A national mapping agency and its regional river and road authorities survey embankments, quarries and building plots from the air. They need a battery-powered quadcopter drone that one surveyor can carry to a site, set up alone and fly over a whole plot on one charge. The tender is judged on flight time, repair in the field and whole-life price. A damaged arm, rotor or leg must therefore be exchangeable on site. Pictures must stay sharp, so rotor vibration must not reach the camera. Flights are in dry weather.

The agency already owns its cameras: 300 g, body 62 × 59 × 34 mm, lens 48 mm across and 24 mm long, with a 1/4-20 tripod socket. Other instruments bolt on by four M4 holes on a 60 mm square.

The maker is a small metalworking and plastics shop. It has no room for laying up composites, and two people do all assembly.

| Need | Target or limit |
|---|---|
| Yearly volume | 120 |
| Flight time with the camera | 1.1 h |
| Payload | 2.5 kg, held at 3 g |
| Take-off mass, full payload (flight permit) | 7 kg at most |
| Circle swept by the turning rotors | 1.3 m at most |
| Each packed piece | fits a 600 × 450 × 300 mm locker, with foam round it |
| Setting up | one person, no tools, 10 minutes |
| Room under the payload's mounting face | at least 140 mm above level ground |
| Landing | 3 g on two feet; 50 N sideways at one foot |
| Storage, battery removed | −20 to 70 °C |
| Works cost without camera | €3,200 at most |
| Tooling before the first delivery | €8,000 at most |

**Design reasoning**

**What the flights and landings ask**

1. **Load cases.** At 7 kg each rotor carries 7 × 9.81 / 4 = 17.2 N in hover. I allow 44 N at one hub for full power in a gust. A 3 g landing on two feet puts 7 × 9.81 × 3 / 2 = 103 N on each. The payload pulls 74 N at 3 g. A foot pushed sideways by 50 N, 225 mm below the arm's root, twists that root by 11.25 N m.

**Rotor area against the locker**

2. **Propellers 443 mm across, motors 495 mm apart.** Hover power falls as disc area grows. Propellers of 508 mm would just keep to the 1.3 m circle, but at the same 52 mm gap the bare frame would be 587 mm wide, leaving 6 mm of foam a side. With 443 mm the frame is 522 mm wide. Bought carbon blades fold back along the arm.

3. **Direct drive.** With the camera I expect 5.25 kg, or 12.9 N a rotor. Ideal power is 12.9^1.5 / √(2 × 1.225 × 0.154) = 75 W. At a figure of merit of 0.7 and 85% electrical efficiency, four rotors take about 505 W, and electronics and camera another 10 W. A 22.2 V, 30 Ah pack holds 666 Wh, and 85% of that lasts 1.1 h. A 300 rpm/V outrunner gives 0.032 N m per ampere. It needs 13 A, or 0.42 N m, for 17 N, against 0.45 N m rated. Its peak of 0.8 N m gives about 36 N. No reducer is needed, and two 5 × 13 × 4 mm bearings carry the shaft.

**One beam, four arms that pull off**

4. **H frame.** Four arms radiating from the pod would leave it about 88 mm from the centre, where a gust bends each joint by 44 × 262 mm = 11.5 N m. With one cross beam and fore-and-aft arms the joint sees 44 × 218.5 mm = 9.6 N m, and only one member crosses the pod. The price is twist in the beam.

5. **Metal bones.** The shop lays no carbon, and bought carbon tube comes straight. The arms rise 10°, so that the speed controller's housing hangs under the motor yet stays above the beam's axis. They are therefore drawn 6061 aluminium tube, 23.8 × 0.9 mm, bent. This costs mass, as the check shows. The straight legs are bought 10 × 8 mm carbon tube.

6. **A flat spar.** The 38.1 × 12.7 × 0.9 mm tube passes 9.8 mm above the camera, which needs 5 mm to sway. A round 25.4 mm tube on the same axis would leave 3.4 mm. In a landing on both feet of one side the spar bends at the saddle by 206 × 203.5 mm = 42 N m, or 103 MPa on 407 mm³. With one foot down on each side the bending halves, but twist adds 20.1 N m / (2 × 439 mm² × 0.9 mm) = 25 MPa of shear. The two wire entries weaken the spar against that twist. A bonded channel bridges them, and I estimate 86 MPa there, to be tested.

7. **A joint that locks twice.** Hinged arms would flex their wires at every folding and be slower to exchange. Each arm instead slides 41 mm over a 20 mm spigot. A 5 mm key takes the twist, about 1.1 kN at its radius, and lines the arm up before the electrical plug meets. It sits off centre, so an arm of the wrong hand butts on it. A sprung button holds the arm even with the clamp open. A knurled screw then closes a slit keel and takes out the play.

**Skins without moulds**

8. **Sintered nylon and formed polycarbonate.** Injection moulds for pod, beam and housings would break the €8,000 limit. The pod's two 1 mm shells need one cheap former each. Beam fairings and motor housings are sintered PA12 and need no tooling.

9. **Letting nylon move.** Between 20 and 70 °C a fairing moves about 152 mm × 50 K × 85 × 10⁻⁶ = 0.65 mm along the aluminium spar. Epoxy therefore holds only its tip. Root and ribs lie on 0.5 mm of elastic glue.

**A camera that hangs quietly and drops out**

10. **Posts and plate.** Four posts carry the payload from the battery tray, so the thin belly takes none of it. A plate held by four captive hand screws brings out the camera, or takes instruments on the 60 mm square.

11. **Dampers.** Four silicone balls of 1.5 N/mm under about 0.32 kg ring at 22 Hz. The rotors hover at 59 to 69 Hz. I expect the frame's own modes on both sides of that band, at 26 to 56 Hz and from 77 Hz up; a rigid payload of 2.5 kg would bring one down to 70 Hz, hard by the rotors' 69. A run-up with an accelerometer must confirm it, with that payload too; if the frame rings there, the spar must be made stiffer or the payload hung on dampers before release.

**Power and wires**

12. **All wiring inside.** Two 16 AWG wires and a thin signal lead reach each corner through spar, spigot and arm. The live half of each 30 A plug has sunk contacts and sits in the frame. Controllers are limited to 28 A. The battery's 10 AWG pair is twisted, to keep its field off the compass in the tail.

13. **A lighter pack for heavy payloads.** On the 30 Ah pack a payload of 2.5 kg would bring the drone to 5.25 − 0.3 + 2.5 = 7.45 kg, so that pack carries 2.05 kg at most. Heavier payloads fly on a second pack of 20 Ah, no longer or wider than the first, in the same tray and straps. At the same energy per kilogram it weighs 2.55 × 20 / 30 = 1.7 kg, which gives 6.6 kg; the permit leaves it 2.1 kg. At 6C it gives 120 A, for the controllers' 4 × 28 = 112 A. It adds its own price, and at full payload, with about 720 W in hover, it lasts 444 × 0.85 / 720 = 0.52 h.

**Making**

- Spar and arms: stock tube, cut and drilled; the arms are bent to a radius of 130 mm.
- Tee blocks, saddles, hubs, sleeves: milled. Thin, slit sleeves need 7075.
- Spigots, posts, leg fittings, latch buttons: turned; the posts keep their bar's stock diameter.
- Tray, caps and plates: laser cut from two aluminium gauges, 1.52 and 2.28 mm.
- Cover and belly: formed with draft, then trimmed.
- Bought: motors, controllers, blades, both batteries, radios, connectors, dampers, legs, keys and most screws.

**Assembly and service**

1. Bond channel, saddles, tee blocks, fairings and spigots to the spar; fit the latches; draw the wires through.
2. Build the tray with its electronics and posts, and screw it to the saddles.
3. Lift the belly past the spar from below and screw it to the tray.
4. Hang the payload plate.
5. Build the arms aside, push them on, clamp them and screw in the legs.
6. Strap in the battery, close the cover with two thumb screws, and fit the propellers.

In the field, arms, legs, payload and battery come off by hand. A housing cap comes off with three screws to reach the controller.

**Check against the brief**

| Target | Verdict |
|---|---|
| 120 a year | Suits tool-free or single-former processes; assembly hours to be tested |
| 1.1 h flight | To be tested; 1.1 h calculated, no margin. If it falls short, the frame must lose mass or the pack gain energy |
| 2.5 kg at 3 g | Strength met: 18.5 N a post, about 20 MPa in the tray, whose 5052 yields at about 190, and 52 MPa in the payload plate beside its lens opening, whose 6061 yields at about 275 |
| 7 kg take-off | To be tested. The budget of 4.8 kg with camera is missed: I estimate 5.25 kg. Full payload then makes 7.45 kg on the 30 Ah pack, which is too much, and 7.45 − 0.85 = 6.6 kg on the 20 Ah pack. The drone can't be released for more than 2.05 kg until the second pack has been tried and the whole drone weighed with it at full payload |
| 1.3 m circle | Met: 1.14 m |
| Locker | Met: frame 522 × 381 × 225 mm, antennas on; arms with folded blades and legs are smaller |
| No tools, 10 minutes | No tools: met. Time: to be tested |
| 140 mm under payload | Met: 162 mm |
| Landings | To be tested. The sleeve's slit may reach 390 MPa of 500 in the sideways case |
| −20 to 70 °C | To be tested on the elastic joints |
| Sharp pictures | To be tested, by the run-up |
| Exchange on site | Met: arms and legs by hand, a propeller by two screws and a hex key |
| Agency's camera, 60 mm square | Met: 1/4-20 screw, 58 mm opening for the 48 mm lens, four 4.5 mm holes on the square |
| Cost and tooling | Not costed; served by stock tube, sintered nylon, formed shells and bought drives. Parts and assembly hours must still be summed against €3,200, formers and fixtures against €8,000, and spares and packs for the whole-life price |

Other weak spots: at 7 kg the motors hover at 0.42 N m, 93% of their rating, so their windings' temperature has to be measured at that mass before release, and the rubber rim and open vents keep out no rain. The brief asks for dry weather only, so the surveyor lands at the first drops. The model shows the drone with the camera and the 30 Ah pack.

design.py (build123d, millimetres) builds the pieces and their assembly, and ends with product, the parts list, where each made piece names the folder of its shop programs. Its other words: bodies: what moves as one, the first standing still; joins: how the copies of a body hold; joints: a tree, each at 0 in the pose drawn; holds_by: the pair that keeps a setting, or hand, or load; stops: copies that meet at the end of a range; cables: drawn only; order: each copy with the way it comes from, and how far; show: about six seconds of the product at work; in_place: wound, tied or threaded where it sits; limbs: a latch, tab or flap that bends as part of its piece; yearly: how many are made in a year; spec: the ratings, loads, sizes and flows of such a product; drives: what moves each axis; tools: tool points with their payload; balances: it walks, flies, swims or balances. Part 1 of 3:

FILE: design.py
"""Survey quadcopter: an H frame of 700 mm with folding propellers and plug-in arms. The nose points to -y."""
import functools
import math

from build123d import *


# ---------------------------------------------------------------- layout
MOTOR_XY = 247.5
BEAM_Z, RIM_Z, SEAT_Z = 225, 240, 260  # beam axis, pod rim and motor seats above the floor
# name, side in x, side in y, turning sense from above, propeller angle
CORNERS = [("front right", -1, -1, "CCW", -55), ("front left", 1, -1, "CW", 40),
           ("rear left", 1, 1, "CCW", -41), ("rear right", -1, 1, "CW", 45)]
SIDES = (1, -1)
SHEET, PLATE = 1.52, 2.28
BEND_R, FLANGE_CORNER = SHEET, 2
BEND_ZONE = BEND_R + SHEET
M3_CLEAR, M3_TAP, M4_CLEAR, M4_TAP = 3.4, 2.5, 4.5, 3.3
M3_FIT, HEAD_ROOM = 3.03, 6.4  # a reamed hole in which an M3 screw locates a part, and the room for its head
INSERT_D, INSERT_L, BOSS_D = 4, 5.7, 9  # heat-set inserts
BOND = 0.15  # glue line round sintered and formed faces
CLINCH_HOLE, CLINCH_D, CLINCH_H, CLINCH_SHANK = 4.2, 6.3, 1.5, 0.9  # self-clinching nut M2.5

# ---------------------------------------------------------------- pod (z from the rim)
# An outline is: z, half width, nose, start and end of the straight side, tail, fullness of the ends.
RIM = (0, 63, -145.5, -45, 60, 234, 0.6)
CHEEK_TOP = (90, 53, -115, -78, 60, 190, 0.7)
CREASE = (-18, 62, -144, -45, 60, 231, 0.6)
BELLY_ROWS = [CREASE, (-38, 58.5, -133, -40, 60, 216, 0.6), (-57, 52.5, -115, -35, 60, 196, 0.62),
              (-75, 45, -93, -30, 60, 170, 0.68)]
FLOOR_Z, FLOOR_R = BELLY_ROWS[-1][0], 8
COVER_WALL, BELLY_WALL, BELLY_FLOOR = 1, 1, 1.1
CROWN_Z, CROWN_HALF, CROWN_FRONT, CROWN_BACK = 84, 37, -93, 62
KNEE_Y, KNEE_Z, KNEE_HALF = 136, 71, 23
NOSE_SLOPE, TAIL_SLOPE = 56, 34
FACETS = [  # three points on each chamfer of the +x side
    [(CROWN_HALF, CROWN_FRONT, CROWN_Z), (CROWN_HALF, CROWN_BACK, CROWN_Z), (55, 0, 69)],
    [(CROWN_HALF, CROWN_FRONT, CROWN_Z), (14, -136, 20), (53, CROWN_FRONT, 68)],
    [(CROWN_HALF, CROWN_BACK, CROWN_Z), (KNEE_HALF, KNEE_Y, KNEE_Z), (55, CROWN_BACK, 69)],
    [(KNEE_HALF, KNEE_Y, KNEE_Z), (10, 225, 11), (42, KNEE_Y, 56)]]
FACET_R, BROW_R, CHEEK_R = 9, 34, 7
TRIM_WEB, TRIM_UP, TRIM_DOWN, TRIM_LIP, TRIM_IN = 1, 2.7, 2.7, 0.8, 2.4
NOSE_SCREW_Y, TAIL_SCREW_Y = -134, 213
THUMB_D, THUMB_H, THUMB_DIMPLE = 7, 5, 1.5
THUMB_WASHER_BORE, THUMB_WASHER_D, THUMB_WASHER_T = 2, 8, 1  # rubber, stretched on the neck under the head; it stops the screw shaking loose
RETAINER_D, RETAINER_T = 8, 1  # a threaded steel washer keeps the screw in the cover, and backs the cover under the head
COVER_HOLE = 4.5  # takes up the scatter of the formed shells
THUMB_THREAD, THUMB_NECK = 3.5, 2.3  # M3, seven turns
FORK_GAP, FORK_DEPTH = 5, 4.7  # the retaining washer lies on a fork on the post, and the screw's tip leaves between its prongs
THUMB_RELIEF = THUMB_WASHER_T + COVER_WALL + FORK_DEPTH
THUMB_L = THUMB_RELIEF + THUMB_THREAD
NOTCH_W, NOTCH_DEPTH = 41, 23  # open upward, so that the belly drops off the spar
BAY, BAY_R = (70, 114), 5  # the opening through which the camera drops out
ANTENNA_X, ANTENNA_Y, SMA_D, SMA_HOLE = 16, 140, 6.35, 6.5  # SMA bulkhead, 1/4-36
BELLY_VENTS, BELLY_VENT = [(x, 90) for x in (-24, -12, 0, 12, 24)], (44, 5)  # under the board
NOSE_BULKHEAD_Y, TAIL_BULKHEAD_Y, BULKHEAD_T, SKIRT_Z = -95, 163, 2, -16
XT90_Y, XT90_BODY, XT90_FLANGE, XT90_SCREW_X = -113.5, (22, 11), (39, 13, 5), 15.5  # panel socket under the tray
GPS_Y, GPS_Z, GPS_SIZE = 181, 8, (32, 32, 11)

# ---------------------------------------------------------------- beam (z from its axis)
# The rotors hover at 59 to 69 Hz. A wide, flat spar and stiff arm roots put the frame's modes on both sides of that band:
# at 26 to 56 Hz and from 77 Hz up. A rigid payload of 2.5 kg brings one of them down to 70 Hz, which unbalance hardly excites.
SPAR_W, SPAR_H, SPAR_WALL, SPAR_END = 38.1, 12.7, 0.9, 235
SPAR_GLUE = 0.1  # glue line between the spar and the metal in and round it
ENTRY_X, ENTRY, GROMMET_T = 18, (16, 8), 0.8  # harness entries in the rear wall
DOUBLER, DOUBLER_WEB = (70, 19.05, 6.35), 2.35  # a channel that carries the frame's twist round the entries: 86 MPa in a landing on two legs
BEAM_TOP = 12
# A row is: x, chord, underside, top, edge radius.
BEAM_FLARE = [(57, 106, -16, BEAM_TOP, 8), (65, 80, -16, BEAM_TOP, 8), (73, 63, -15.7, BEAM_TOP, 8),
              (81, 55, -15.3, BEAM_TOP, 8), (90, 52, -15, BEAM_TOP, 8)]
BEAM_TIP = (MOTOR_XY, 41, -BEAM_TOP, BEAM_TOP, 8)
BEAM_WALL, FLARE_WALL = 1, 0.1  # the flare's wall is wider in plan by this share of its spread
ROOT_X = RIM[1] + 0.4  # the beam ends square, so that the belly slides past it
BEAM_HOLLOW, BEAM_RIBS, RIB_T = (66, 215), (110, 145, 180), 3  # the solid tip is bonded on the spar's edges with epoxy
ELASTIC_BOND = 0.5  # root wall and ribs lie on elastic glue, so that the nylon can grow and shrink along the spar
TEE_D, TEE_HALF, TEE_BLEND, SEAM = 24.6, 29, 3, 0.3
BUTTON_X, BUTTON_Z = 213, BEAM_TOP  # arming button on one tip, status lamp on the other
BUTTON_D, BUTTON_BEZEL, LAMP_D, LAMP_BEZEL = 12, 14.5, 6, 8
BUTTON_DEPTH = BUTTON_Z - SPAR_H / 2  # low types, bonded in; they stand on the spar

# ---------------------------------------------------------------- T and arm joint, all
# The tee block's tenon is bonded and screwed in the spar, and its closed eye holds the spigot.
TENON_L, TENON_WALL, TENON_SCREW = 26, 1.2, (-18, 12)  # the screw's place counts from the middle of the T
TENON = (SPAR_W - 2 * (SPAR_WALL + SPAR_GLUE), SPAR_H - 2 * (SPAR_WALL + SPAR_GLUE))
POCKET_L, POCKET_H, PASSAGE_W, PASSAGE_D = 15, TENON[1] - 2 * TENON_WALL, 15, 12.5
EYE_W, EYE_H, EYE_R, EYE_LEAD, LEAD_IN = 25.4, 22, 10.5, 0.2, 0.5
SPIGOT_D, SPIGOT_BORE = 20.637, 14.54  # drawn tube
JOINT_D, JOINT_PLAY, JOINT_L = 20, 0.06, 41  # the arm's clamp closes the play
SPIGOT_HALF = TEE_HALF + JOINT_L
# A low parallel key, DIN 6885-3, clocks the arm 10 before its plug meets, and takes its twist: 1.1 kN in a drifting landing.
# x counts outboard. The key lies off the middle, so that an arm of the wrong hand butts on it.
KEY, KEY_X, KEY_Y, KEY_FLOOR = (5, 3, 18), -0.5, TEE_HALF + 9.5, -8.35
KEYWAY_PLAY, KEYWAY_L, KEYWAY_Z, KEYWAY_R = 0.05, 19, -13.4, 2
# The clamp is a slit keel under the sleeve. Half a turn frees it, so its screw stays in at rigging;
# an O-ring under the screw's collar, squeezed by a fifth, keeps it from shaking loose.
KEEL_X, KEEL_ROOT, KEEL_L, KEEL_FILLET, KEEL_CORNER = (-2, 8.5), (-7.5, -6), 21, 3.5, 1.5
CLAMP_Y, CLAMP_Z, LUG_R = 10, -16.5, 4.5
CLAMP_SCREW_L, CLAMP_COLLAR, CLAMP_HEAD = 12, (8, 6), (16, 3.5)  # DIN 464, M4
SLIT_X, SLIT_W, SAW_D, SAW_Y, SAW_Z = 4, 1.2, 40, 15, -26.5
SLIT_STOP_D, SLIT_STOP_Y, SLIT_STOP_ANGLE = 5, 25, 26  # the slit ends in a round hole: 390 MPa there if the key takes all of the twist
# The lock is a button that springs out of the spigot through sleeve and arm, and holds with the clamp open. A thumb presses it flush,
# and the arm then rides over its cone. One leaf along the spigot's outboard wall carries both buttons: 3 N at rest, 10 N pressed.
LATCH_Y, LATCH_D, LATCH_CONE, LATCH_TIP = TEE_HALF + 9, 6, 2.2, 13.5
LATCH_HOLE, LATCH_ROOM = 6.4, 7.5  # the hole in sleeve and arm catches the button; that in the spigot lets it tilt with its leaf
CLAMP_RING, CLAMP_RING_SEAT = (4, 1), (LATCH_HOLE, 0.8)  # one drill makes both
LATCH_SHANK, LATCH_STAKE, RIVET_PLAY = 3, (4.2, 0.5), 0.1
LEAF_T, LEAF_W, LEAF_BOSS, LEAF_FLAT, LEAF_SLOPE, LEAF_FREE, LEAF_BEND_R = 0.61, 7, 10, 6, 5, 3, 3
BUSH_D, BUSH_L, BUSH_SHANK, BUSH_FLARE = 5.5, 2.8, 4.2, (5, 0.3)  # miniature rivet bush, M3
LEAF_END_X, BUSH_X = (math.sqrt(SPIGOT_BORE ** 2 - width ** 2) / 2 for width in (LEAF_W, BUSH_D))  # where each bears in the bore
LEAF_RISE = LEAF_END_X - (BUSH_X - BUSH_L)
PLUG_D, PLUG_L, PLUG_FLAT, PLUG_WAIST, PLUG_WAIST_Y = 10, 12, 1, 7.6, (7.5, 10)
PLUG_NOSE, PLUG_NOSE_L, PLUG_GAP, PIN_D, PIN_R, PIN_ANGLES = 8.3, 6, 0.4, 2, 2.4, (210, 330, 90)
# Each half floats in a holder, which sits in a closed bore up to its flange and is kept there by a screw's tip;
# that screw is set once and clamps nothing.
HOLDER_D, HOLDER_L, HOLDER_THROAT, PLUG_FLOAT = 14.3, 13, 9.4, 0.25
HOLDER_FLANGE, HOLDER_SEAT, HOLDER_SCREW_Y, HOLDER_HOLE = (16.4, 1.5), 6, 9.5, (3.1, 1.8)
RECESS_D, RECESS_L = 16.8, HOLDER_SEAT + PLUG_NOSE_L  # the live socket lies sunk in the spigot's end
SOCKET_FACE = SPIGOT_HALF - PLUG_NOSE_L
PLUG_FACE = SOCKET_FACE + PLUG_GAP

# ---------------------------------------------------------------- arm (y outward from the middle of the T)
ARM_D, ARM_WALL = 23.812, 0.9
SLEEVE_L, SLEEVE_D, SLEEVE_DEPTH = 50.5, 21.9, PLUG_FACE + HOLDER_SEAT - TEE_HALF
ARM_NOTCH, ARM_NOTCH_R = (19, 28), 4  # clears the keel and its slit
ARM_KNEE, ARM_RISE, ARM_BEND_R, ARM_SLOPE_L = 92, 10, 130, 120
LEG_Y = 195

# ---------------------------------------------------------------- motor housing (from the motor's axis and seat)
# A row is: y, width, underside, top, edge radius; the seat and the floor are then cut flat.
HOUSING_ROWS = [(-70, 26, -33.2, -6.7, 12.9), (-56, 29, -34.2, -2.5, 12.5), (-40, 36, -36, 0.3, 12),
                (-24, 43, -37.5, 1.8, 12), (-8, 45, -38, 2.5, 12), (8, 43.5, -38, 2.5, 12), (26, 37, -38, 2, 11)]
HOUSING_H, HOUSING_END_R, HOUSING_WALL, SEAT_T = 33, 5, 1.5, 2
HOLLOW_Y = -47  # where the hollow round the arm's socket begins
VENT_TOP, VENT_BOTTOM, VENT_Z = 15, 9, (-17, -3)
HATCH_W, HATCH_Y, HATCH_R, HATCH_PLAY = 31.4, (-29, 20), 3, 0.3
SIDE_SCREW_D, EAR_Y, EAR_Z, EAR_SEAT_X = 2.5, 13, -25, 18.4
EAR_W, EAR_H, EAR_PLAY = 8, 12, 0.2  # the side screws draw the nylon cheeks on to the cap's ears
CAP_SCREW_Y, CAP_VENT, CAP_VENT_X = -25, (7, 4), 9.5
MOTOR_PLATE = (30.8, 26)  # bonded under the seat, to which it brings the thrust
SPACER = (3.2, 5)  # the motor's screws clamp plate, spacers and motor base, metal on metal; the nylon takes no preload
# The plate is potted in a pocket, whose floor is relieved so that the plate lands on the spacers however thick the seat is sintered.
# The rim holds the plate and the wet epoxy, which cures with the motor's screws tight.
PLATE_RELIEF, PLATE_RIM = 0.3, 1
LEAD_SLOT, LEAD_Y = (12, 6), 16.5  # through the motor's base and the seat, for the phase leads and their bullet plugs
ESC_SIZE, ESC_SOCKET_Y = (24, 36, 9), 2

# ---------------------------------------------------------------- motor (z from its seat)
MOTOR_D, RING_Z, BELL_Z, BOSS_Z = 56, (2, 17), 24, 27.5
BELL_GROOVES, BELL_GROOVE = (18.5, 21), 1  # two cooling grooves round the rim
MOTOR_PCD, MOTOR_THREAD, MOTOR_PILOT_H, MOTOR_RELIEF = 25, 5, 1.5, 10  # four M3 on a 25 circle
STATOR_D, STATOR_Z, SLOTS, POLES, TUBE_D = 49, (7, 15), 24, 28, 17
SHAFT_D, PILOT_D, BEARING_D, BEARING_W, BEARING_Z = 5, 4, 13, 4, (1, 14)  # bearings 695
MOTOR_HOLES = [(x * MOTOR_PCD / 8 ** 0.5, y * MOTOR_PCD / 8 ** 0.5) for x in SIDES for y in SIDES]

# ---------------------------------------------------------------- propeller (z from the motor's boss)
PIVOT_R, HUB_W, HUB_EAR, HUB_BLOCK, HUB_SCREW_R = 18.5, 14, 2.5, 22, 6
HUB_HOLE, HUB_CBORE, HUB_CBORE_DEPTH, PILOT_HOLE = 3.2, 5.8, 1, 4.1
PIVOT_D, PIVOT_L, PIVOT_HOLE = 4, 10, 4.2  # ISO 7379 shoulder screw
ROOT_T, ROOT_L, WASHER_T = 4, 12, 0.8
PLATE_Z = HUB_EAR + ROOT_T + 2 * WASHER_T
HUB_H = PLATE_Z - 0.2  # the block stays clear of the plate, so that each nut sets its blade's friction
ROOT_Z = HUB_EAR + WASHER_T + ROOT_T / 2
FOLD = 94  # a root then lies against the hub's block
BLADE_SET = (2, -1, 0.5, 0, 0, 0, -2, 2.5)
# A station is: x from the pivot, leading edge y and z, trailing edge y and z, thickness, camber.
BLADE_NECK = [(8, 6.4, 0, -6.4, 0, 3.7, 0), (15, 9, 1.2, -9, -1.2, 4.9, 0.3),
              (23, 11.5, 4, -15, -5, 4.1, 1), (31, 13, 6, -23, -9.6, 3.5, 1.8)]
BLADE_SPAN = [BLADE_NECK[-1], (65, 13, 5.6, -22, -5, 3.2, 1.8), (99, 12.4, 5.1, -19, -2.4, 2.8, 1.5),
              (133, 11.2, 4.7, -15.5, -0.7, 2.4, 1.2), (167, 9.6, 4.4, -12, 0.7, 1.9, 0.9),
              (203, 7.6, 4.2, -8, 1.8, 1.3, 0.6)]
TRAILING_LAND = 0.5

# ---------------------------------------------------------------- leg (z from the floor)
LEG_D, LEG_BORE = 10, 8
FOOT_D, FOOT_H, FOOT_SOLE, FOOT_BORE = 12, 24, 6, LEG_D - 0.4
FERRULE_D, FERRULE_Z, FERRULE_H, FERRULE_DEPTH, FERRULE_BORE = 13, 195, 16, 13, 10.1
STUD_D, STUD_L, STUD_NECK, STUD_RELIEF = 6, 10, 4.6, 2
SOCKET_THREAD, SOCKET_DRILL = 11.5, 13.5
O_RING, RING_SEAT, SEAT_LEAD = (4.5, 1.5), 7, 0.3  # squeezed by a fifth, it keeps the leg from shaking loose
SOCKET_Z, SOCKET_TOP_D = FERRULE_Z + FERRULE_H, 11.5
SOCKET_H = SEAT_Z - HOUSING_H - SOCKET_Z
STEM_D, STEM_HOLE, STEM_L = 8, 8.2, 28.8  # passes through both walls of the arm and pins the housing to it

# ---------------------------------------------------------------- inside the pod (z from the rim), all
SADDLE_BRIDGE = 4  # between the spar's top and the tray
TRAY_Z = BEAM_Z + SPAR_H / 2 + SADDLE_BRIDGE - RIM_Z
TRAY_HALF, TRAY_FLANGE, TRAY_FLANGE_Y, TRAY_Y, TRAY_END_HALF = 48.5, 14, (-90, 138), (-105, 177), 39
TRAY_SCREWS = [(x * across, y) for across, y in ((32, -100), (28, 171)) for x in SIDES]
TRAY_WINDOWS, TRAY_WINDOW = (-78, -31, 31, 81), (44, 35)
TRAY_SLOT_Y, TRAY_SLOT = 112, (54, 14)  # the flight controller's leads go down here
TONGUE_Y, TONGUE_HALF = -122, 22  # carries the battery socket
SADDLE_X, SADDLE_SCREW_Y, SADDLE, SADDLE_RELIEF = 40, 22.7, (7.938, 50.8, 20.637), 2
SADDLE_LOCK = 13.5  # so far under the tray a screw's tip locates each saddle in the spar's wall
STRAP_Y, STRAP_W, STRAP_T = 77, 20, 1
PAD, PADS = (12, 20, 4), [(x * 30, y * STRAP_Y) for x in SIDES for y in (-1, 0, 1)]  # they lift the pack clear of the screw heads
BATTERY, BATTERY_Y, BATTERY_R = (90, 195, 64), -4, 8  # slides 12 aft to set the balance
# Four posts, centred between the rotors, bring the tray's hard points down through the belly. Every payload comes on a plate that
# four hand screws hold there: the survey camera stands on it, and larger units hang under it between the legs
POST_D, POST_L, POSTS = 7.938, 71, [(x * 30, y * 52) for x in SIDES for y in SIDES]
POST_THREAD, POST_DRILL, POST_RELIEF = (8, 13.5), (10.5, 16), 6.2  # top and bottom
PAYLOAD_Z, PAYLOAD_PLATE, PAYLOAD_SQUARE, LENS_OPENING = TRAY_Z - POST_L, (76, 120), 60, 58
PAYLOAD_SCREW, PAYLOAD_NECK, PAYLOAD_HEAD = 14, (2.8, 8), (12, 5)  # M4; the neck keeps it captive in the plate's thread
# In silicone of 30 Shore A the camera rings at 22 Hz and the flight controller at 31 Hz; the rotors hover at 59 to 69 Hz.
DAMPER_H, DAMPER_D, DAMPER_NECK, CAMERA_DAMPER_WALL, FC_DAMPER_WALL = 9, 14, 6, 1.3, 0.6
FLOAT_Z = PAYLOAD_Z + DAMPER_H  # underside of the camera plate; the camera has 5 to sway all round
CAMERA_DAMPERS = [(x * 22, y * 38.5) for x in SIDES for y in SIDES]
CAMERA, CAMERA_BACK, LENS_D, LENS_L, TRIPOD_Z = (62, 59, 34), 31, 48, 24, 15
CAMERA_PLATE, CAMERA_TAB = (64, 89), (22, 24)
CAMERA_SOCKET, CAMERA_PLUG, CARD_SLOT = (-20, 21), (10, 4.5, 6), (12, 1.5, 3)
FC_Y, FC_SIZE, FC_SEAT = 141, (54, 39, 17), (80, 38)  # behind the battery, open when the cover is off
FC_DAMPERS = [(x * 33.5, FC_Y + y * 13) for x in SIDES for y in SIDES]
SEAT_TOP = TRAY_Z + SHEET + DAMPER_H + SHEET
BOARD, BOARD_Y, BOARD_POST, BOARD_POST_THREAD, BOARD_HOLE_D = (76, 64, 1.6), 90, 45, 10, 3.2
BOARD_HOLES = [(x * 33.5, y * 27.5) for x in SIDES for y in SIDES]
BOARD_TOP = TRAY_Z - BOARD_POST
INLET_Y, INLET_PITCH, INLET_HOLE = -26, 14, 4.4  # the battery wires' holes
XT30_X, XT30_Y = (-9, 9, 22, -22), 18  # one socket for each corner
XT30_BODY, XT30_H, XT30_PITCH, XT30_HOLE = (10.2, 5.2), 20, 5, 1.8
PLUG_GRIP = 0.04
# Board plugs for the controller's supply and for the camera
FC_PORT, CAMERA_PORT = (-16, 27), (-24, -22)
RADIO, RADIO_AT, RECEIVER, RECEIVER_AT = (26, 40, 11), (15, 141), (18, 30, 7), (-17, 136)

ON_FLOOR = (Align.CENTER, Align.CENTER, Align.MIN)
HANGING = (Align.CENTER, Align.CENTER, Align.MAX)
ALONG_X, ALONG_Y, FLIP, ABOUT_FACE = Rot(0, 90, 0), Rot(-90, 0, 0), Rot(180, 0, 0), Rot(0, 0, 180)


def tan(degrees):
    return math.tan(math.radians(degrees))


def turned(*profile):
    """A solid of revolution about z from (radius, z) corners."""
    with BuildPart() as part:
        with BuildSketch(Plane.XZ):
            Polygon(*profile, align=None)
        revolve(axis=Axis.Z)
    return part.part


def across_y(y):
    """The upright plane at y, with its x along x and its y along z."""
    return Plane.XZ.offset(-y)


def rounded_section(plane, width, low, high, radius, inset=0):
    with BuildSketch(plane) as section:
        with Locations((0, (low + high) / 2)):
            RectangleRounded(width - 2 * inset, high - low - 2 * inset, radius - inset)
    return section.sketch


# ================================================================ pod
def outline(z, half, nose, front, back, tail, full, inset=0):
    """The pod's outline at one height: straight sides between a round nose and a long tail."""
    half = half - inset
    with BuildSketch(Plane.XY.offset(z)) as plan:
        with BuildLine():
            for start, tip in ((front, nose + inset), (back, tail - inset)):
                near, far = start + full * (tip - start), start + (1.6 - full / 2) * (tip - start)
                waist = 0.8 * full * half
                Bezier((half, start), (half, near), (waist, far), (-waist, far), (-half, near), (-half, start))
            for x in SIDES:
                Line((x * half, front), (x * half, back))
        make_face()
    return plan.sketch


def outline_between(a, b, z, inset=0):
    share = (z - a[0]) / (b[0] - a[0])
    return outline(*(p + share * (q - p) for p, q in zip(a, b)), inset=inset)


def facet_plane(points, side):
    a, b, c = (Vector(side * x, y, z) for x, y, z in points)
    normal = (b - a).cross(c - a)
    return Plane(a, z_dir=normal if normal.Z > 0 else -normal)


# The cover's outer face at each thumb screw, with z pointing out.
COVER_SCREWS = [Pos(0, NOSE_SCREW_Y, CROWN_Z - (CROWN_FRONT - NOSE_SCREW_Y) * tan(NOSE_SLOPE)) * Rot(NOSE_SLOPE, 0, 0),
                Pos(0, TAIL_SCREW_Y, KNEE_Z - (TAIL_SCREW_Y - KNEE_Y) * tan(TAIL_SLOPE)) * Rot(-TAIL_SLOPE, 0, 0)]


@functools.cache
def canopy(inset, bottom):
    """The cover's solid form: a faceted roof over drafted cheeks."""
    low = -40
    with BuildPart() as part:
        with BuildSketch(Plane.YZ) as side_view:
            Polygon((CROWN_FRONT - (CROWN_Z - low) / tan(NOSE_SLOPE), low), (KNEE_Y + (KNEE_Z - low) / tan(TAIL_SLOPE), low),
                    (KNEE_Y, KNEE_Z), (CROWN_BACK, CROWN_Z), (CROWN_FRONT, CROWN_Z), align=None)
            offset(amount=-FACET_R, kind=Kind.INTERSECTION)
            fillet(side_view.vertices().filter_by_position(Axis.Y, 0, CROWN_Z), BROW_R - FACET_R)
        extrude(amount=80, both=True)
        for points in FACETS:
            for side in SIDES:
                split(bisect_by=facet_plane(points, side).offset(-FACET_R), keep=Keep.BOTTOM)
        offset(amount=FACET_R - inset)
        loft([outline_between(RIM, CHEEK_TOP, z, inset) for z in (bottom, CHEEK_TOP[0])], mode=Mode.INTERSECT)
        cheeks = [f for f in part.faces() if f.bounding_box().min.Z < bottom + 1 < f.bounding_box().max.Z]
        fillet([e for f in cheeks for e in f.edges() if e.bounding_box().min.Z > bottom + 1], CHEEK_R - inset)
    return part.part


def make_cover():
    with BuildPart() as part:
        add(canopy(0, TRIM_WEB))
        add(canopy(COVER_WALL, 0), mode=Mode.SUBTRACT)
        with Locations(*COVER_SCREWS):
            Cylinder(COVER_HOLE / 2, 8, mode=Mode.SUBTRACT)
    return part.part


@functools.cache
def tub(inset, top):
    """The belly's solid form: a drafted strip over a rounded bilge."""
    lean = (1, 1.1, 1.3, 1.5)  # a sloping wall is wider in plan
    rows = [*BELLY_ROWS[:-1], (FLOOR_Z + inset * BELLY_FLOOR / BELLY_WALL, *BELLY_ROWS[-1][1:])]
    with BuildPart() as part:
        loft([outline(*row, inset=inset * k) for row, k in zip(rows, (*lean[:-1], lean[-1] - 0.9))])
        fillet(part.faces().sort_by(Axis.Z)[0].edges(), FLOOR_R - inset)
        loft([outline_between(RIM, CREASE, z, inset) for z in (CREASE[0], top)])
    return part.part


def make_belly():
    with BuildPart() as part:
        add(tub(0, 0))
        add(tub(BELLY_WALL, 1), mode=Mode.SUBTRACT)
        with BuildSketch(Plane.YZ):
            Rectangle(NOTCH_W, 2 * NOTCH_DEPTH)
        extrude(amount=70, both=True, mode=Mode.SUBTRACT)
        with BuildSketch(Plane.XY.offset(FLOOR_Z)):
            RectangleRounded(*BAY, BAY_R)
            with Locations(*[(x * ANTENNA_X, ANTENNA_Y) for x in SIDES]):
                Circle(SMA_HOLE / 2)
            with Locations(*BELLY_VENTS):
                SlotOverall(*BELLY_VENT, rotation=90)
        extrude(amount=6, both=True, mode=Mode.SUBTRACT)
    return part.part


def make_rim_trim():
    """A rubber edge on the cover, with a skirt that locates it on the belly. It is a bumper and seals nothing."""
    with BuildPart() as part:
        extrude(outline(-TRIM_DOWN, *RIM[1:], inset=-TRIM_LIP), TRIM_DOWN + TRIM_UP)
        extrude(outline(TRIM_WEB, *RIM[1:]), TRIM_UP, mode=Mode.SUBTRACT)
        extrude(outline(-TRIM_DOWN, *RIM[1:]), TRIM_DOWN, mode=Mode.SUBTRACT)
        extrude(outline(0, *RIM[1:], inset=TRIM_IN), 10, both=True, mode=Mode.SUBTRACT)
    return part.part


def bulkhead(edge_y, keep, cover_screw, screws):
    """A shelf with a skirt that is bonded in the belly, bosses for screws, and a post for one thumb screw."""
    skin, boss_l = BELLY_WALL + BOND, INSERT_L + 3
    post = cover_screw * Pos(0, 0, -COVER_WALL - FORK_DEPTH)
    foot = (post * Pos(0, 0, -INSERT_L / 2)).position
    with BuildPart() as part:
        loft([outline_between(RIM, CREASE, z, skin) for z in (SKIRT_Z, TRAY_Z)])
        loft([outline_between(RIM, CREASE, z, skin + BULKHEAD_T) for z in (SKIRT_Z - 1, TRAY_Z - BULKHEAD_T)], mode=Mode.SUBTRACT)
        split(bisect_by=Plane((0, edge_y, 0), z_dir=(0, 1, 0)), keep=keep)
        with Locations((0, foot.Y, TRAY_Z)):
            Box(BOSS_D - 3, BOSS_D - 4, foot.Z - TRAY_Z - 1, align=ON_FLOOR)
        with Locations(post):
            Cylinder(BOSS_D / 2 - 0.5, INSERT_L, align=HANGING)
            Box(FORK_GAP + 2 * BULKHEAD_T, BOSS_D, BULKHEAD_T, align=HANGING)
            Box(FORK_GAP + 2 * BULKHEAD_T, BOSS_D, FORK_DEPTH - RETAINER_T, align=ON_FLOOR)
            Box(FORK_GAP, BOSS_D, FORK_DEPTH, align=ON_FLOOR, mode=Mode.SUBTRACT)
            Cylinder(INSERT_D / 2, INSERT_L + 1, align=HANGING, mode=Mode.SUBTRACT)
        with Locations(*[(x, y, TRAY_Z) for x, y in screws]):
            Cylinder(BOSS_D / 2, boss_l, align=HANGING)
            Cylinder(INSERT_D / 2, boss_l, align=HANGING, mode=Mode.SUBTRACT)
    return part.part


XT90_SCREWS = [(x * XT90_SCREW_X, XT90_Y) for x in SIDES]


def make_nose_bulkhead():
    with BuildPart() as part:
        add(bulkhead(NOSE_BULKHEAD_Y, Keep.BOTTOM, COVER_SCREWS[0], TRAY_SCREWS[:2]))
        with Locations((0, XT90_Y - XT90_FLANGE[1] / 2 - 1, TRAY_Z)):  # open aft, clear of the battery socket and its wires
            Box(XT90_FLANGE[0] + 2, 40, 20, align=(Align.CENTER, Align.MIN, Align.MAX), mode=Mode.SUBTRACT)
    return part.part


def make_tail_bulkhead():
    with BuildPart() as part:
        add(bulkhead(TAIL_BULKHEAD_Y, Keep.TOP, COVER_SCREWS[1], TRAY_SCREWS[2:]))
        with BuildSketch(Plane.XY.offset(TRAY_Z)):  # a hollow pedestal for the satellite receiver
            with Locations((0, GPS_Y)):
                RectangleRounded(*GPS_SIZE[:2], 4)
        extrude(amount=GPS_Z - TRAY_Z)
        with BuildSketch(Plane.XY.offset(GPS_Z - BULKHEAD_T)):
            with Locations((0, GPS_Y)):
                RectangleRounded(GPS_SIZE[0] - 2 * BULKHEAD_T, GPS_SIZE[1] - 2 * BULKHEAD_T, 2)
        extrude(amount=-20, mode=Mode.SUBTRACT)
    return part.part


def make_thumb_screw():
    r, neck = THUMB_D / 2, THUMB_NECK / 2
    return turned((0, -THUMB_L), (1.1, -THUMB_L), (1.5, 0.4 - THUMB_L), (1.5, -THUMB_RELIEF), (neck, -THUMB_RELIEF), (neck, 0), (r, 0),
                  (r, THUMB_H - 0.5), (r - 0.5, THUMB_H), (THUMB_DIMPLE, THUMB_H), (0, THUMB_H - THUMB_DIMPLE))


def make_cover_washer():
    return ring(THUMB_WASHER_BORE, THUMB_WASHER_D, THUMB_WASHER_T)


def make_retaining_washer():
    return ring(3, RETAINER_D, RETAINER_T)


# ================================================================ beam
SPAR_LOCK_Z = SPAR_H / 2 + SADDLE_BRIDGE - SADDLE_LOCK
TENON_SCREWS = [(side * (MOTOR_XY + TENON_SCREW[0]), side * TENON_SCREW[1]) for side in SIDES]


def entries():
    with BuildSketch() as slots:
        with GridLocations(2 * ENTRY_X, 1, 2, 1):
            SlotOverall(*ENTRY)
    return slots.sketch


def make_spar():
    with BuildPart() as part:
        with BuildSketch(Plane.YZ):
            Rectangle(SPAR_W, SPAR_H)
            Rectangle(SPAR_W - 2 * SPAR_WALL, SPAR_H - 2 * SPAR_WALL, mode=Mode.SUBTRACT)
        extrude(amount=SPAR_END, both=True)
        extrude(Plane.XZ * entries(), -SPAR_W, mode=Mode.SUBTRACT)
        with Locations(*[Pos(side * SADDLE_X, 0, SPAR_LOCK_Z) * ALONG_Y for side in SIDES]):
            Cylinder(M3_FIT / 2, SPAR_W, align=HANGING, mode=Mode.SUBTRACT)
        with Locations(*TENON_SCREWS):
            Cylinder(M3_CLEAR / 2, SPAR_H, align=HANGING, mode=Mode.SUBTRACT)
    return part.part


def make_spar_doubler():
    """A channel over the spar's rear wall, which is z = 0."""
    with BuildPart() as part:
        with Locations((0, 0, DOUBLER_WEB)):
            Box(*DOUBLER, align=HANGING)
        Box(DOUBLER[0], SPAR_H + 2 * SPAR_GLUE, DOUBLER[2], align=HANGING, mode=Mode.SUBTRACT)
        extrude(entries(), DOUBLER_WEB, mode=Mode.SUBTRACT)
    return part.part


def make_grommet():
    """Lines a harness entry. z = 0 is the spar's outer face."""
    low, high = -SPAR_WALL - GROMMET_T, DOUBLER_WEB + GROMMET_T
    with BuildPart() as part:
        with BuildSketch(Plane.XY.offset(low), Plane.XY.offset(DOUBLER_WEB)):
            SlotOverall(*(size + 2 * GROMMET_T for size in ENTRY))
        extrude(amount=GROMMET_T)
        with BuildSketch(Plane.XY.offset(low)):
            SlotOverall(*ENTRY)
        extrude(amount=high - low)
        with BuildSketch(Plane.XY.offset(low)):
            SlotOverall(*(size - 2 * GROMMET_T for size in ENTRY))
        extrude(amount=high - low, mode=Mode.SUBTRACT)
    return part.part


def eye_outline(start, grow=0):
    """The tee block's head, seen along the spigot's axis, which is the origin."""
    with BuildSketch(Plane.XZ) as head:
        with Locations((start, 0)):
            Rectangle(EYE_H / 2 + grow - start, EYE_H + 2 * grow, align=(Align.MIN, Align.CENTER))
        fillet(head.vertices().group_by(Axis.X)[-1], EYE_R + grow)
    return head.sketch


def make_tee_block():
    """Joins spar and spigot. x counts outboard from the spigot's axis."""
    shoulder = SPAR_END - MOTOR_XY
    end = Plane.YZ.offset(shoulder - TENON_L)
    with BuildPart() as part:
        extrude(eye_outline(shoulder), EYE_W / 2, both=True)
        with BuildSketch(end):
            RectangleRounded(*TENON, 1)
        extrude(amount=TENON_L)
        chamfer(part.faces().sort_by(Axis.X)[0].edges(), LEAD_IN)
        with BuildSketch(end):
            SlotOverall(TENON[0] - 2 * TENON_WALL, POCKET_H)
        extrude(amount=POCKET_L, mode=Mode.SUBTRACT)
        with BuildSketch(end):
            SlotOverall(PASSAGE_W, POCKET_H)
        extrude(amount=TENON_L - shoulder, mode=Mode.SUBTRACT)
        with Locations(Pos(0, EYE_W / 2, 0) * ALONG_Y):
            CounterSinkHole(JOINT_D / 2, JOINT_D / 2 + EYE_LEAD, counter_sink_angle=90)
        with Locations(ALONG_X):
            Cylinder(M3_FIT / 2, EYE_H, align=ON_FLOOR, mode=Mode.SUBTRACT)
        with Locations(TENON_SCREW):
            Cylinder(1.5, SPAR_H, mode=Mode.SUBTRACT)
    return part.part


def beam_half(hole_d):
    """A hollow, ribbed fairing that flares toward the belly and ends in the T. It slides on over the tee block's head and the spar."""
    def skin(rows, inset=0):
        return [rounded_section(Plane.YZ.offset(x), *sizes, inset) for x, *sizes in rows]

    taper, tee = [BEAM_FLARE[-1], BEAM_TIP], Pos(MOTOR_XY, 0, 0)
    with BuildPart() as room:
        loft(skin([(x, chord - FLARE_WALL * (chord - taper[0][1]), *rest) for x, chord, *rest in BEAM_FLARE], BEAM_WALL))
        loft(skin(taper, BEAM_WALL))
        split(bisect_by=Plane.YZ.offset(BEAM_HOLLOW[0]), keep=Keep.TOP)
        split(bisect_by=Plane.YZ.offset(BEAM_HOLLOW[1]), keep=Keep.BOTTOM)
        with Locations(*[(x, 0) for x in BEAM_RIBS]):
            Box(RIB_T, 60, 40, mode=Mode.SUBTRACT)
    with BuildPart() as part:
        loft(skin(taper))
        with Locations(tee * ALONG_Y):
            end = [(TEE_D / 2, TEE_HALF - 3), (ARM_D / 2, TEE_HALF - SEAM), (ARM_D / 2 - SEAM, TEE_HALF), (0, TEE_HALF)]
            add(turned(*[(r, -y) for r, y in reversed(end)], *end))
        fillet(part.edges(Select.NEW), TEE_BLEND)
        loft(skin(BEAM_FLARE))
        with Locations(tee * ALONG_Y):
            Cylinder(JOINT_D / 2 + BOND, 2 * TEE_HALF, mode=Mode.SUBTRACT)
            Cylinder(SPIGOT_D / 2 + BOND, TEE_HALF, align=ON_FLOOR, mode=Mode.SUBTRACT)
        add(room.part, mode=Mode.SUBTRACT)
        extrude(tee * eye_outline(-MOTOR_XY, BOND), EYE_W / 2 + BOND, both=True, mode=Mode.SUBTRACT)
        Box(2 * (SPAR_END + BOND), SPAR_W + 2 * BOND, SPAR_H + 2 * BOND, mode=Mode.SUBTRACT)
        Box(2 * BEAM_HOLLOW[1], SPAR_W + 2 * ELASTIC_BOND, SPAR_H + 2 * ELASTIC_BOND, mode=Mode.SUBTRACT)
        with Locations(tee * ALONG_X, Pos(*TENON_SCREWS[0]) * FLIP):
            Cylinder(HEAD_ROOM / 2, TEE_D, align=ON_FLOOR, mode=Mode.SUBTRACT)
        split(bisect_by=Plane.YZ.offset(ROOT_X), keep=Keep.TOP)
        with Locations((BUTTON_X, 0, BUTTON_Z)):
            Cylinder(hole_d / 2 + BOND, 10, mode=Mode.SUBTRACT)
    return part.part


def make_left_beam():
    return beam_half(BUTTON_D)


def make_right_beam():
    with BuildPart() as part:
        with Locations(ABOUT_FACE):
            add(beam_half(LAMP_D))
    return part.part


KEYS = [Pos(KEY_X, side * KEY_Y, KEY_FLOOR) for side in SIDES]


def make_key():
    """Its back, z = 0, lies on the floor of its seat."""
    with BuildPart() as part:
        with BuildSketch():
            SlotOverall(KEY[2], KEY[0], rotation=90)
        extrude(amount=-KEY[1])
    return part.part


def make_spigot():
    """Passes through the tee block up to its shoulder, and carries an arm on each end. Its axis is y; the harness enters from -x."""
    bore, recess, fit, tube = SPIGOT_BORE / 2, RECESS_D / 2, (JOINT_D - JOINT_PLAY) / 2, SPIGOT_D / 2
    floor = SPIGOT_HALF - RECESS_L
    end = [(fit, SPIGOT_HALF - LEAD_IN), (fit - LEAD_IN, SPIGOT_HALF), (recess + LEAD_IN, SPIGOT_HALF), (recess, SPIGOT_HALF - LEAD_IN),
           (recess, floor), (bore, floor)]
    with BuildPart() as part:
        with Locations(ALONG_Y):
            add(turned((fit, EYE_W / 2), (tube, EYE_W / 2), (tube, TEE_HALF - 3), (fit, TEE_HALF - 1), *end, *[(r, -y) for r, y in reversed(end)]))
        with Locations(*KEYS):
            add(make_key(), mode=Mode.SUBTRACT)
        with Locations(ALONG_X):
            Cylinder(PASSAGE_D / 2, SPIGOT_D, align=HANGING, mode=Mode.SUBTRACT)
            Cylinder(M3_FIT / 2, SPIGOT_D, align=ON_FLOOR, mode=Mode.SUBTRACT)
            with GridLocations(1, 2 * LATCH_Y, 1, 2):
                Cylinder(LATCH_ROOM / 2, SPIGOT_D, align=ON_FLOOR, mode=Mode.SUBTRACT)
        with GridLocations(1, 2 * (SOCKET_FACE - HOLDER_SCREW_Y), 1, 2):
            Cylinder(1.5, SPIGOT_D, align=HANGING, mode=Mode.SUBTRACT)
    return part.part


LEAF_KNEE = LEAF_FLAT + LEAF_RISE / tan(LEAF_SLOPE)


def leaf_outline(span):
    with BuildSketch() as strip:
        SlotCenterToCenter(span, LEAF_W)
        Circle(LEAF_BOSS / 2)
        fillet(strip.vertices().filter_by_position(Axis.X, -LEAF_FLAT, LEAF_FLAT), LEAF_BEND_R)
        Circle(BUSH_SHANK / 2, mode=Mode.SUBTRACT)
        with GridLocations(span, 1, 2, 1):
            Circle((LATCH_SHANK + RIVET_PLAY) / 2, mode=Mode.SUBTRACT)
    return strip.sketch


def make_latch_spring():
    """As it sits, along x, with both ends joggled up to the spigot's wall. Free, each leg stands LEAF_FREE degrees steeper."""
    low, high = LEAF_T / 2, LEAF_T / 2 + LEAF_RISE
    leg = [(LEAF_FLAT, low), (LEAF_KNEE, high), (LATCH_Y + LEAF_W, high)]
    with BuildPart() as part:
        with BuildSketch(Plane.XZ):
            with BuildLine():
                FilletPolyline(*[(-x, z) for x, z in reversed(leg)], *leg, radius=LEAF_BEND_R + low)
                offset(amount=low)
            make_face()
        extrude(amount=LEAF_BOSS, both=True)
        extrude(leaf_outline(2 * LATCH_Y), LEAF_BOSS, both=True, mode=Mode.INTERSECT)
    return part.part


LATCH_H = LATCH_TIP - LEAF_END_X


def latch_button(*tail):
    """z = 0 stands on the leaf; tail lists the (radius, z) corners of its shank's end."""
    r = LATCH_D / 2
    return turned(*tail, (LATCH_SHANK / 2, 0), (r, 0), (r, LATCH_H - LATCH_CONE), (r - LATCH_CONE, LATCH_H), (0, LATCH_H))


def make_latch_button():
    r, low = LATCH_STAKE[0] / 2, -LEAF_T - LATCH_STAKE[1]
    return latch_button((0, low), (r, low), (r, -LEAF_T), (LATCH_SHANK / 2, -LEAF_T))


def make_latch_bush():
    """Riveted in the leaf's middle, which it holds off the wall. z = 0 stands on the leaf."""
    flare, low = BUSH_FLARE[0] / 2, -LEAF_T - BUSH_FLARE[1]
    return turned((1.5, low), (flare, low), (flare, -LEAF_T), (BUSH_SHANK / 2, -LEAF_T), (BUSH_SHANK / 2, 0), (BUSH_D / 2, 0),
                  (BUSH_D / 2, BUSH_L), (1.5, BUSH_L))


def keyed_round(d, y=0):
    """A round section with a flat underneath."""
    with BuildSketch(across_y(y)) as section:
        Circle(d / 2)
        with Locations((0, PLUG_FLAT - d / 2)):
            Rectangle(d, d, align=(Align.CENTER, Align.MAX), mode=Mode.SUBTRACT)
    return section.sketch


def waist_ring(play):
    with BuildPart() as part:
        with BuildSketch(across_y(-PLUG_WAIST_Y[0])):
            Circle(HOLDER_D / 2 - 1)
            Circle(PLUG_WAIST / 2 + play, mode=Mode.SUBTRACT)
        extrude(amount=PLUG_WAIST_Y[1] - PLUG_WAIST_Y[0] - play)
    return part.part


def contacts(y):
    with BuildSketch(across_y(y)) as pins:
        with PolarLocations(PIN_R, len(PIN_ANGLES), PIN_ANGLES[0]):
            Circle(PIN_D / 2)
    return pins.sketch


def connector_body():
    """Its face is y = 0 and looks toward +y."""
    with BuildPart() as part:
        extrude(keyed_round(PLUG_D), PLUG_L)
        add(waist_ring(0), mode=Mode.SUBTRACT)
    return part.part


def make_arm_socket():
    """The live half, on the frame: its contacts are sunk in the nose, and the nose in the spigot's end."""
    with BuildPart() as part:
        add(connector_body())
        extrude(keyed_round(PLUG_NOSE), -PLUG_NOSE_L)
        extrude(contacts(PLUG_NOSE_L), PLUG_NOSE_L, mode=Mode.SUBTRACT)
        chamfer(part.faces().sort_by(Axis.Y)[-1].edges(), 0.3)
    return part.part


def make_arm_plug():
    """The dead half, deep in the arm: its pins end inside the shroud."""
    with BuildPart() as part:
        add(connector_body())
        extrude(keyed_round(PLUG_NOSE + 0.1), PLUG_NOSE_L, mode=Mode.SUBTRACT)
        chamfer(part.faces().sort_by(Axis.Y)[-1].inner_wires()[0].edges(), LEAD_IN)
        extrude(contacts(-1), PLUG_NOSE_L - 1)
    return part.part


def make_plug_holder():
    """Either half clips in from above, with the rib in its waist. The face is y = 0 and looks toward +y."""
    with BuildPart() as part:
        with BuildSketch(across_y(0)):
            Circle(HOLDER_D / 2)
        extrude(amount=HOLDER_L)
        chamfer(part.edges().filter_by(GeomType.CIRCLE), LEAD_IN)
        with BuildSketch(across_y(-HOLDER_SEAT)):
            Circle(HOLDER_FLANGE[0] / 2)
        extrude(amount=-HOLDER_FLANGE[1])
        extrude(keyed_round(PLUG_D + 2 * PLUG_FLOAT), HOLDER_L, mode=Mode.SUBTRACT)
        add(waist_ring(PLUG_FLOAT))
        Box(HOLDER_THROAT, 2 * HOLDER_L, JOINT_D, align=ON_FLOOR, mode=Mode.SUBTRACT)
        with Locations((0, -HOLDER_SCREW_Y, -HOLDER_D / 2)):
            Cylinder(HOLDER_HOLE[0] / 2, HOLDER_HOLE[1], align=ON_FLOOR, mode=Mode.SUBTRACT)
    return part.part


def panel_part(d, bezel):
    return turned((0, -BUTTON_DEPTH), (d / 2, -BUTTON_DEPTH), (d / 2, 0), (bezel / 2, 0), (bezel / 2, 0.5), (bezel / 2 - 0.6, 1),
                  (d / 2 - 0.6, 1), (d / 2 - 0.6, 0.6), (d / 2 - 1, 0.6), (d / 2 - 1.5, 1.1), (0, 1.2))


def make_arming_button():
    return panel_part(BUTTON_D, BUTTON_BEZEL)


def make_status_lamp():
    return panel_part(LAMP_D, LAMP_BEZEL)


# ================================================================ arm, housing and leg
ARM_SLOPE = Pos(0, ARM_KNEE, 0) * Rot(ARM_RISE - 90, 0, 0)  # z runs up the rising part of the tube
HOUSING_AT = Pos(0, MOTOR_XY, SEAT_Z - BEAM_Z)


@functools.cache
def make_arm_ccw():
    """Its hand shows only in the side, outboard, on which the button comes through."""
    with BuildPart() as part:
        with BuildLine():
            FilletPolyline((0, TEE_HALF, 0), (0, ARM_KNEE, 0), (ARM_SLOPE * Pos(0, 0, ARM_SLOPE_L)).position, radius=ARM_BEND_R)
        with BuildSketch(across_y(TEE_HALF)):
            Circle(ARM_D / 2)
            Circle(ARM_D / 2 - ARM_WALL, mode=Mode.SUBTRACT)
        sweep()
        with BuildSketch():
            with Locations((0, TEE_HALF)):
                RectangleRounded(ARM_NOTCH[0], 2 * ARM_NOTCH[1], ARM_NOTCH_R)
        extrude(amount=-ARM_D, mode=Mode.SUBTRACT)
        with Locations((0, PLUG_FACE + HOLDER_SCREW_Y)):
            Cylinder(M3_FIT / 2, ARM_D, align=HANGING, mode=Mode.SUBTRACT)
        with Locations((0, LEG_Y)):
            Cylinder(STEM_HOLE / 2, 100, mode=Mode.SUBTRACT)
        with Locations(Pos(0, LATCH_Y) * ALONG_X):
            Cylinder(LATCH_HOLE / 2, ARM_D, align=ON_FLOOR, mode=Mode.SUBTRACT)
    return part.part


def make_arm_cw():
    with BuildPart() as part:
        add(mirror(make_arm_ccw(), Plane.YZ, mode=Mode.PRIVATE))
    return part.part


SLEEVE_SCREW_Y, SLEEVE_LATCH_Y, KEEL_Z = PLUG_FACE + HOLDER_SCREW_Y - TEE_HALF, LATCH_Y - TEE_HALF, CLAMP_Z - LUG_R
SLIT_STOP = Pos(0, SLIT_STOP_Y) * Rot(0, -SLIT_STOP_ANGLE, 0)

def keel_section(blended=True):
    """The sleeve's outline at its mouth; y is the sleeve's z."""
    with BuildSketch() as section:
        Circle(SLEEVE_D / 2)
        Polygon(KEEL_ROOT, (KEEL_X[0], KEEL_Z), (KEEL_X[1], KEEL_Z), (KEEL_X[1], KEEL_ROOT[1]), align=None)
        if blended:
            fillet(section.vertices().filter_by_position(Axis.Y, CLAMP_Z, -1), KEEL_FILLET)
            fillet(section.vertices().group_by(Axis.Y)[0], KEEL_CORNER)
    return section.sketch


def keyway_section():
    with BuildSketch() as section:
        with Locations((KEY_X, KEYWAY_Z)):
            RectangleRounded(KEY[0] + KEYWAY_PLAY, JOINT_D / 2, KEYWAY_R, align=(Align.CENTER, Align.MIN))
    return section.sketch


@functools.cache
def make_arm_sleeve_ccw():
    """Bonded in the arm's root and clocked there by a screw. Its axis is y, from the face that meets the T; +x is outboard."""
    axis = ALONG_Y * Rot(0, 0, -90)
    with BuildPart() as part:
        extrude(across_y(0) * keel_section(), -KEEL_L)
        with Locations(axis):
            Cylinder(SLEEVE_D / 2, SLEEVE_L, align=ON_FLOOR)
        chamfer(part.faces().sort_by(Axis.Y)[-1].edges(), LEAD_IN)
        with Locations(axis):
            add(turned((0, 0), (JOINT_D / 2 + LEAD_IN, 0), (JOINT_D / 2, LEAD_IN), (JOINT_D / 2, SLEEVE_DEPTH), (SPIGOT_BORE / 2, SLEEVE_DEPTH),
                       (SPIGOT_BORE / 2, SLEEVE_L), (0, SLEEVE_L)), mode=Mode.SUBTRACT)
        extrude(across_y(0) * keyway_section(), -KEYWAY_L, mode=Mode.SUBTRACT)
        with BuildSketch(Plane.YZ.offset(SLIT_X)):
            SlotCenterPoint((0, SAW_Z), (SAW_Y, SAW_Z), SAW_D)
        extrude(amount=SLIT_W, mode=Mode.SUBTRACT)
        with Locations(SLIT_STOP):
            Cylinder(SLIT_STOP_D / 2, ARM_D, align=HANGING, mode=Mode.SUBTRACT)
        with Locations(Pos(KEEL_X[1], CLAMP_Y, CLAMP_Z) * ALONG_X):
            CounterBoreHole(2, CLAMP_RING_SEAT[0] / 2, CLAMP_RING_SEAT[1], depth=ARM_D)
            Cylinder(M4_CLEAR / 2, KEEL_X[1] - SLIT_X - SLIT_W, align=HANGING, mode=Mode.SUBTRACT)
        with Locations(Pos(0, SLEEVE_LATCH_Y) * ALONG_X):
            Cylinder(LATCH_HOLE / 2, ARM_D, align=ON_FLOOR, mode=Mode.SUBTRACT)
        with Locations((0, SLEEVE_SCREW_Y)):
            Cylinder(1.5, ARM_D, align=HANGING, mode=Mode.SUBTRACT)
    return part.part


def make_arm_sleeve_cw():
    with BuildPart() as part:
        add(mirror(make_arm_sleeve_ccw(), Plane.YZ, mode=Mode.PRIVATE))
    return part.part


def make_motor_housing():
    hatch_y, hatch_l, cap_top = sum(HATCH_Y) / 2, HATCH_Y[1] - HATCH_Y[0], SHEET - HOUSING_H
    tube_end = HOUSING_AT.inverse() * ARM_SLOPE * Pos(0, 0, ARM_SLOPE_L)
    with BuildPart() as room:
        loft([rounded_section(across_y(y), *sizes, HOUSING_WALL) for y, *sizes in HOUSING_ROWS])
        with Locations((0, HOLLOW_Y, -SEAT_T)):
            Box(60, HATCH_Y[1] + 3 - HOLLOW_Y, HOUSING_H - SEAT_T - HOUSING_WALL, align=(Align.CENTER, Align.MIN, Align.MAX), mode=Mode.INTERSECT)
        Box(60, MOTOR_PLATE[1] + 2 * (BOND + HOUSING_WALL), SEAT_T + PLATE_RIM, align=HANGING, mode=Mode.SUBTRACT)  # leaves the pocket's rim
        with Locations((0, EAR_Y + 2, EAR_Z - 2)):  # leaves a pad behind each side screw
            Box(60, EAR_W + 6, EAR_H + 2, mode=Mode.SUBTRACT)
        with Locations(tube_end * Pos(0, 0, 2)):  # leaves the arm's socket, and a web above and below it
            Cylinder(ARM_D / 2 + BOND + HOUSING_WALL, 40, align=HANGING, mode=Mode.SUBTRACT)
            Box(2 * HOUSING_WALL, 60, 40, align=HANGING, mode=Mode.SUBTRACT)
            Box(18, 30, 40, align=(Align.CENTER, Align.MAX, Align.MAX), mode=Mode.SUBTRACT)
    with BuildPart() as part:
        loft([rounded_section(across_y(y), *sizes) for y, *sizes in HOUSING_ROWS])
        fillet(part.faces().sort_by(Axis.Y)[-1].edges(), HOUSING_END_R)
        Box(60, 200, HOUSING_H, align=HANGING, mode=Mode.INTERSECT)
        add(room.part, mode=Mode.SUBTRACT)
        with BuildSketch(Plane.XY.offset(-HOUSING_H)):  # the hatch, and the way up for the motor plate
            with Locations((0, hatch_y)):
                RectangleRounded(HATCH_W, hatch_l, HATCH_R)
        extrude(amount=EAR_H + 0.5, mode=Mode.SUBTRACT)
        with BuildSketch(Plane.XY.offset(-HOUSING_H)):
            RectangleRounded(HATCH_W, 2 * HATCH_Y[1], HATCH_R)
        extrude(amount=HOUSING_H - SEAT_T - PLATE_RIM, mode=Mode.SUBTRACT)
        with BuildSketch(Plane.XY.offset(-SEAT_T - PLATE_RIM)):  # the motor plate's pocket, open toward the leads
            RectangleRounded(*MOTOR_PLATE, HATCH_R)
            offset(amount=BOND)
            Rectangle(LEAD_SLOT[0], LEAD_Y, align=(Align.CENTER, Align.MIN))
        extrude(amount=PLATE_RIM + PLATE_RELIEF, mode=Mode.SUBTRACT)
        with BuildSketch():  # the motor's pilot, spacers and leads
            Circle(TUBE_D / 2 + BOND)
            with Locations(*MOTOR_HOLES):
                Circle(SPACER[1] / 2 + BOND)
            with Locations((0, LEAD_Y)):
                SlotOverall(*LEAD_SLOT)
        extrude(amount=-SEAT_T, mode=Mode.SUBTRACT)
        with Locations((0, CAP_SCREW_Y - 3, cap_top)):  # boss for the cap's third screw
            Box(6.5, 13, 6.5, align=ON_FLOOR)
        with Locations((0, CAP_SCREW_Y, cap_top)):
            Cylinder(0.9, 7, align=ON_FLOOR, mode=Mode.SUBTRACT)
        with Locations(tube_end):
            Cylinder(ARM_D / 2 + BOND, 60, align=HANGING, mode=Mode.SUBTRACT)
            Cylinder(ARM_D / 2 - 2, 12, mode=Mode.SUBTRACT)
        with Locations((0, LEG_Y - MOTOR_XY, -HOUSING_H)):
            Cylinder(STEM_D / 2 + BOND, STEM_L + 0.3, align=ON_FLOOR, mode=Mode.SUBTRACT)
        with BuildSketch(across_y(HATCH_Y[1] - 2)) as vent:
            Polygon((-VENT_BOTTOM / 2, VENT_Z[0]), (VENT_BOTTOM / 2, VENT_Z[0]), (VENT_TOP / 2, VENT_Z[1]), (-VENT_TOP / 2, VENT_Z[1]), align=None)
            fillet(vent.vertices(), 1.5)
        extrude(amount=-10, mode=Mode.SUBTRACT)
        for side in SIDES:
            with Locations(Pos(side * EAR_SEAT_X, EAR_Y, EAR_Z) * Rot(0, side * 90, 0)):
                Cylinder(2.6, 6, align=ON_FLOOR, mode=Mode.SUBTRACT)
                Cylinder(SIDE_SCREW_D / 2 + 0.2, 8, mode=Mode.SUBTRACT)
    return part.part


def flange(width, height):
    """A sheet flange along y, bent up at the origin's outer corner from a floor that lies toward -x."""
    outer = BEND_ZONE
    with BuildPart() as part:
        with BuildSketch(Plane.XZ):
            with Locations((-outer, outer)):
                Circle(outer)
                Circle(BEND_R, mode=Mode.SUBTRACT)
                Rectangle(outer, outer, align=(Align.MIN, Align.MAX), mode=Mode.INTERSECT)
            with Locations((0, outer)):
                Rectangle(SHEET, height - outer, align=(Align.MAX, Align.MIN))
        extrude(amount=width / 2, both=True)
        fillet(part.edges().filter_by(Axis.X).group_by(Axis.Z)[-1], FLANGE_CORNER)
    return part.part


CAP_HALF = HATCH_W / 2 - EAR_PLAY
CAP_EARS = [Pos(CAP_HALF, EAR_Y), Pos(-CAP_HALF, EAR_Y) * Rot(0, 0, 180)]


def cap_floor():
    with BuildSketch() as floor:
        with Locations((0, sum(HATCH_Y) / 2)):
            RectangleRounded(HATCH_W - 2 * HATCH_PLAY, HATCH_Y[1] - HATCH_Y[0] - 2 * HATCH_PLAY, HATCH_R)
        for side in SIDES:  # room for the ear's bend, open to the end
            with Locations((side * (CAP_HALF - BEND_ZONE + 5), EAR_Y - EAR_W / 2 - 2 + 15)):
                Rectangle(10, 30, mode=Mode.SUBTRACT)
            with Locations((side * CAP_VENT_X, CAP_SCREW_Y + 1.5)):
                SlotOverall(*CAP_VENT, rotation=90, mode=Mode.SUBTRACT)
        with Locations((0, CAP_SCREW_Y)):
            Circle(1.25, mode=Mode.SUBTRACT)
    return floor.sketch


def make_housing_cap():
    """Closes the hatch and spreads the speed controller's heat."""
    with BuildPart() as part:
        extrude(cap_floor(), SHEET)
        with Locations(*CAP_EARS):
            add(flange(EAR_W, EAR_H))
        with Locations(Pos(0, EAR_Y, HOUSING_H + EAR_Z) * Rot(0, 90, 0)):
            Cylinder(CLINCH_HOLE / 2, 40, mode=Mode.SUBTRACT)
    return part.part


def motor_plate_outline():
    with BuildSketch() as plate:
        RectangleRounded(*MOTOR_PLATE, HATCH_R)
        Circle(MOTOR_RELIEF / 2, mode=Mode.SUBTRACT)
        with Locations(*MOTOR_HOLES):
            Circle(M3_CLEAR / 2, mode=Mode.SUBTRACT)
    return plate.sketch


def make_motor_plate():
    with BuildPart() as part:
        extrude(motor_plate_outline(), SHEET)
    return part.part


def make_motor_spacer():
    return ring(*SPACER, SEAT_T)


ESC_SOCKET = Pos(0, ESC_SOCKET_Y, ESC_SIZE[2] + XT30_BODY[1] / 2) * Rot(90, 0, 0)


def make_speed_controller():
    with BuildPart() as part:
        Box(*ESC_SIZE, align=ON_FLOOR)
        with Locations(ESC_SOCKET):
            add(make_motor_socket())
    return part.part


def make_leg_socket():
    top, stem, seat = SOCKET_H + STEM_L, STEM_D / 2, RING_SEAT / 2
    return turned((seat + SEAT_LEAD, 0), (FERRULE_D / 2, 0), (SOCKET_TOP_D / 2, SOCKET_H), (stem, SOCKET_H), (stem, top - 0.3),
                  (stem - 0.3, top), (0, top), (0, SOCKET_DRILL + 1.5), (2.5, SOCKET_DRILL), (2.5, SOCKET_THREAD),
                  (STUD_D / 2, SOCKET_THREAD), (STUD_D / 2, STUD_RELIEF), (seat, STUD_RELIEF), (seat, SEAT_LEAD))


def o_ring(bore, cord):
    with BuildPart() as part:
        Torus((bore + cord) / 2, cord / 2)
    return part.part


def make_o_ring():
    return o_ring(*O_RING)


def make_clamp_ring():
    return o_ring(*CLAMP_RING)


def make_leg_ferrule():
    r, bore, stud, tip = FERRULE_D / 2, FERRULE_BORE / 2, STUD_D / 2, FERRULE_H + STUD_L
    root = FERRULE_H + STUD_RELIEF
    return turned((bore, 0), (r - 0.5, 0), (r, 0.5), (r, FERRULE_H), (STUD_NECK / 2, FERRULE_H), (STUD_NECK / 2, root), (stud, root),
                  (stud, tip - 0.7), (stud - 0.7, tip), (0, tip), (0, FERRULE_DEPTH), (bore, FERRULE_DEPTH))


LEG_L = FERRULE_Z + FERRULE_DEPTH - FOOT_SOLE


def make_leg():
    return turned((LEG_BORE / 2, 0), (LEG_D / 2, 0), (LEG_D / 2, LEG_L), (LEG_BORE / 2, LEG_L))
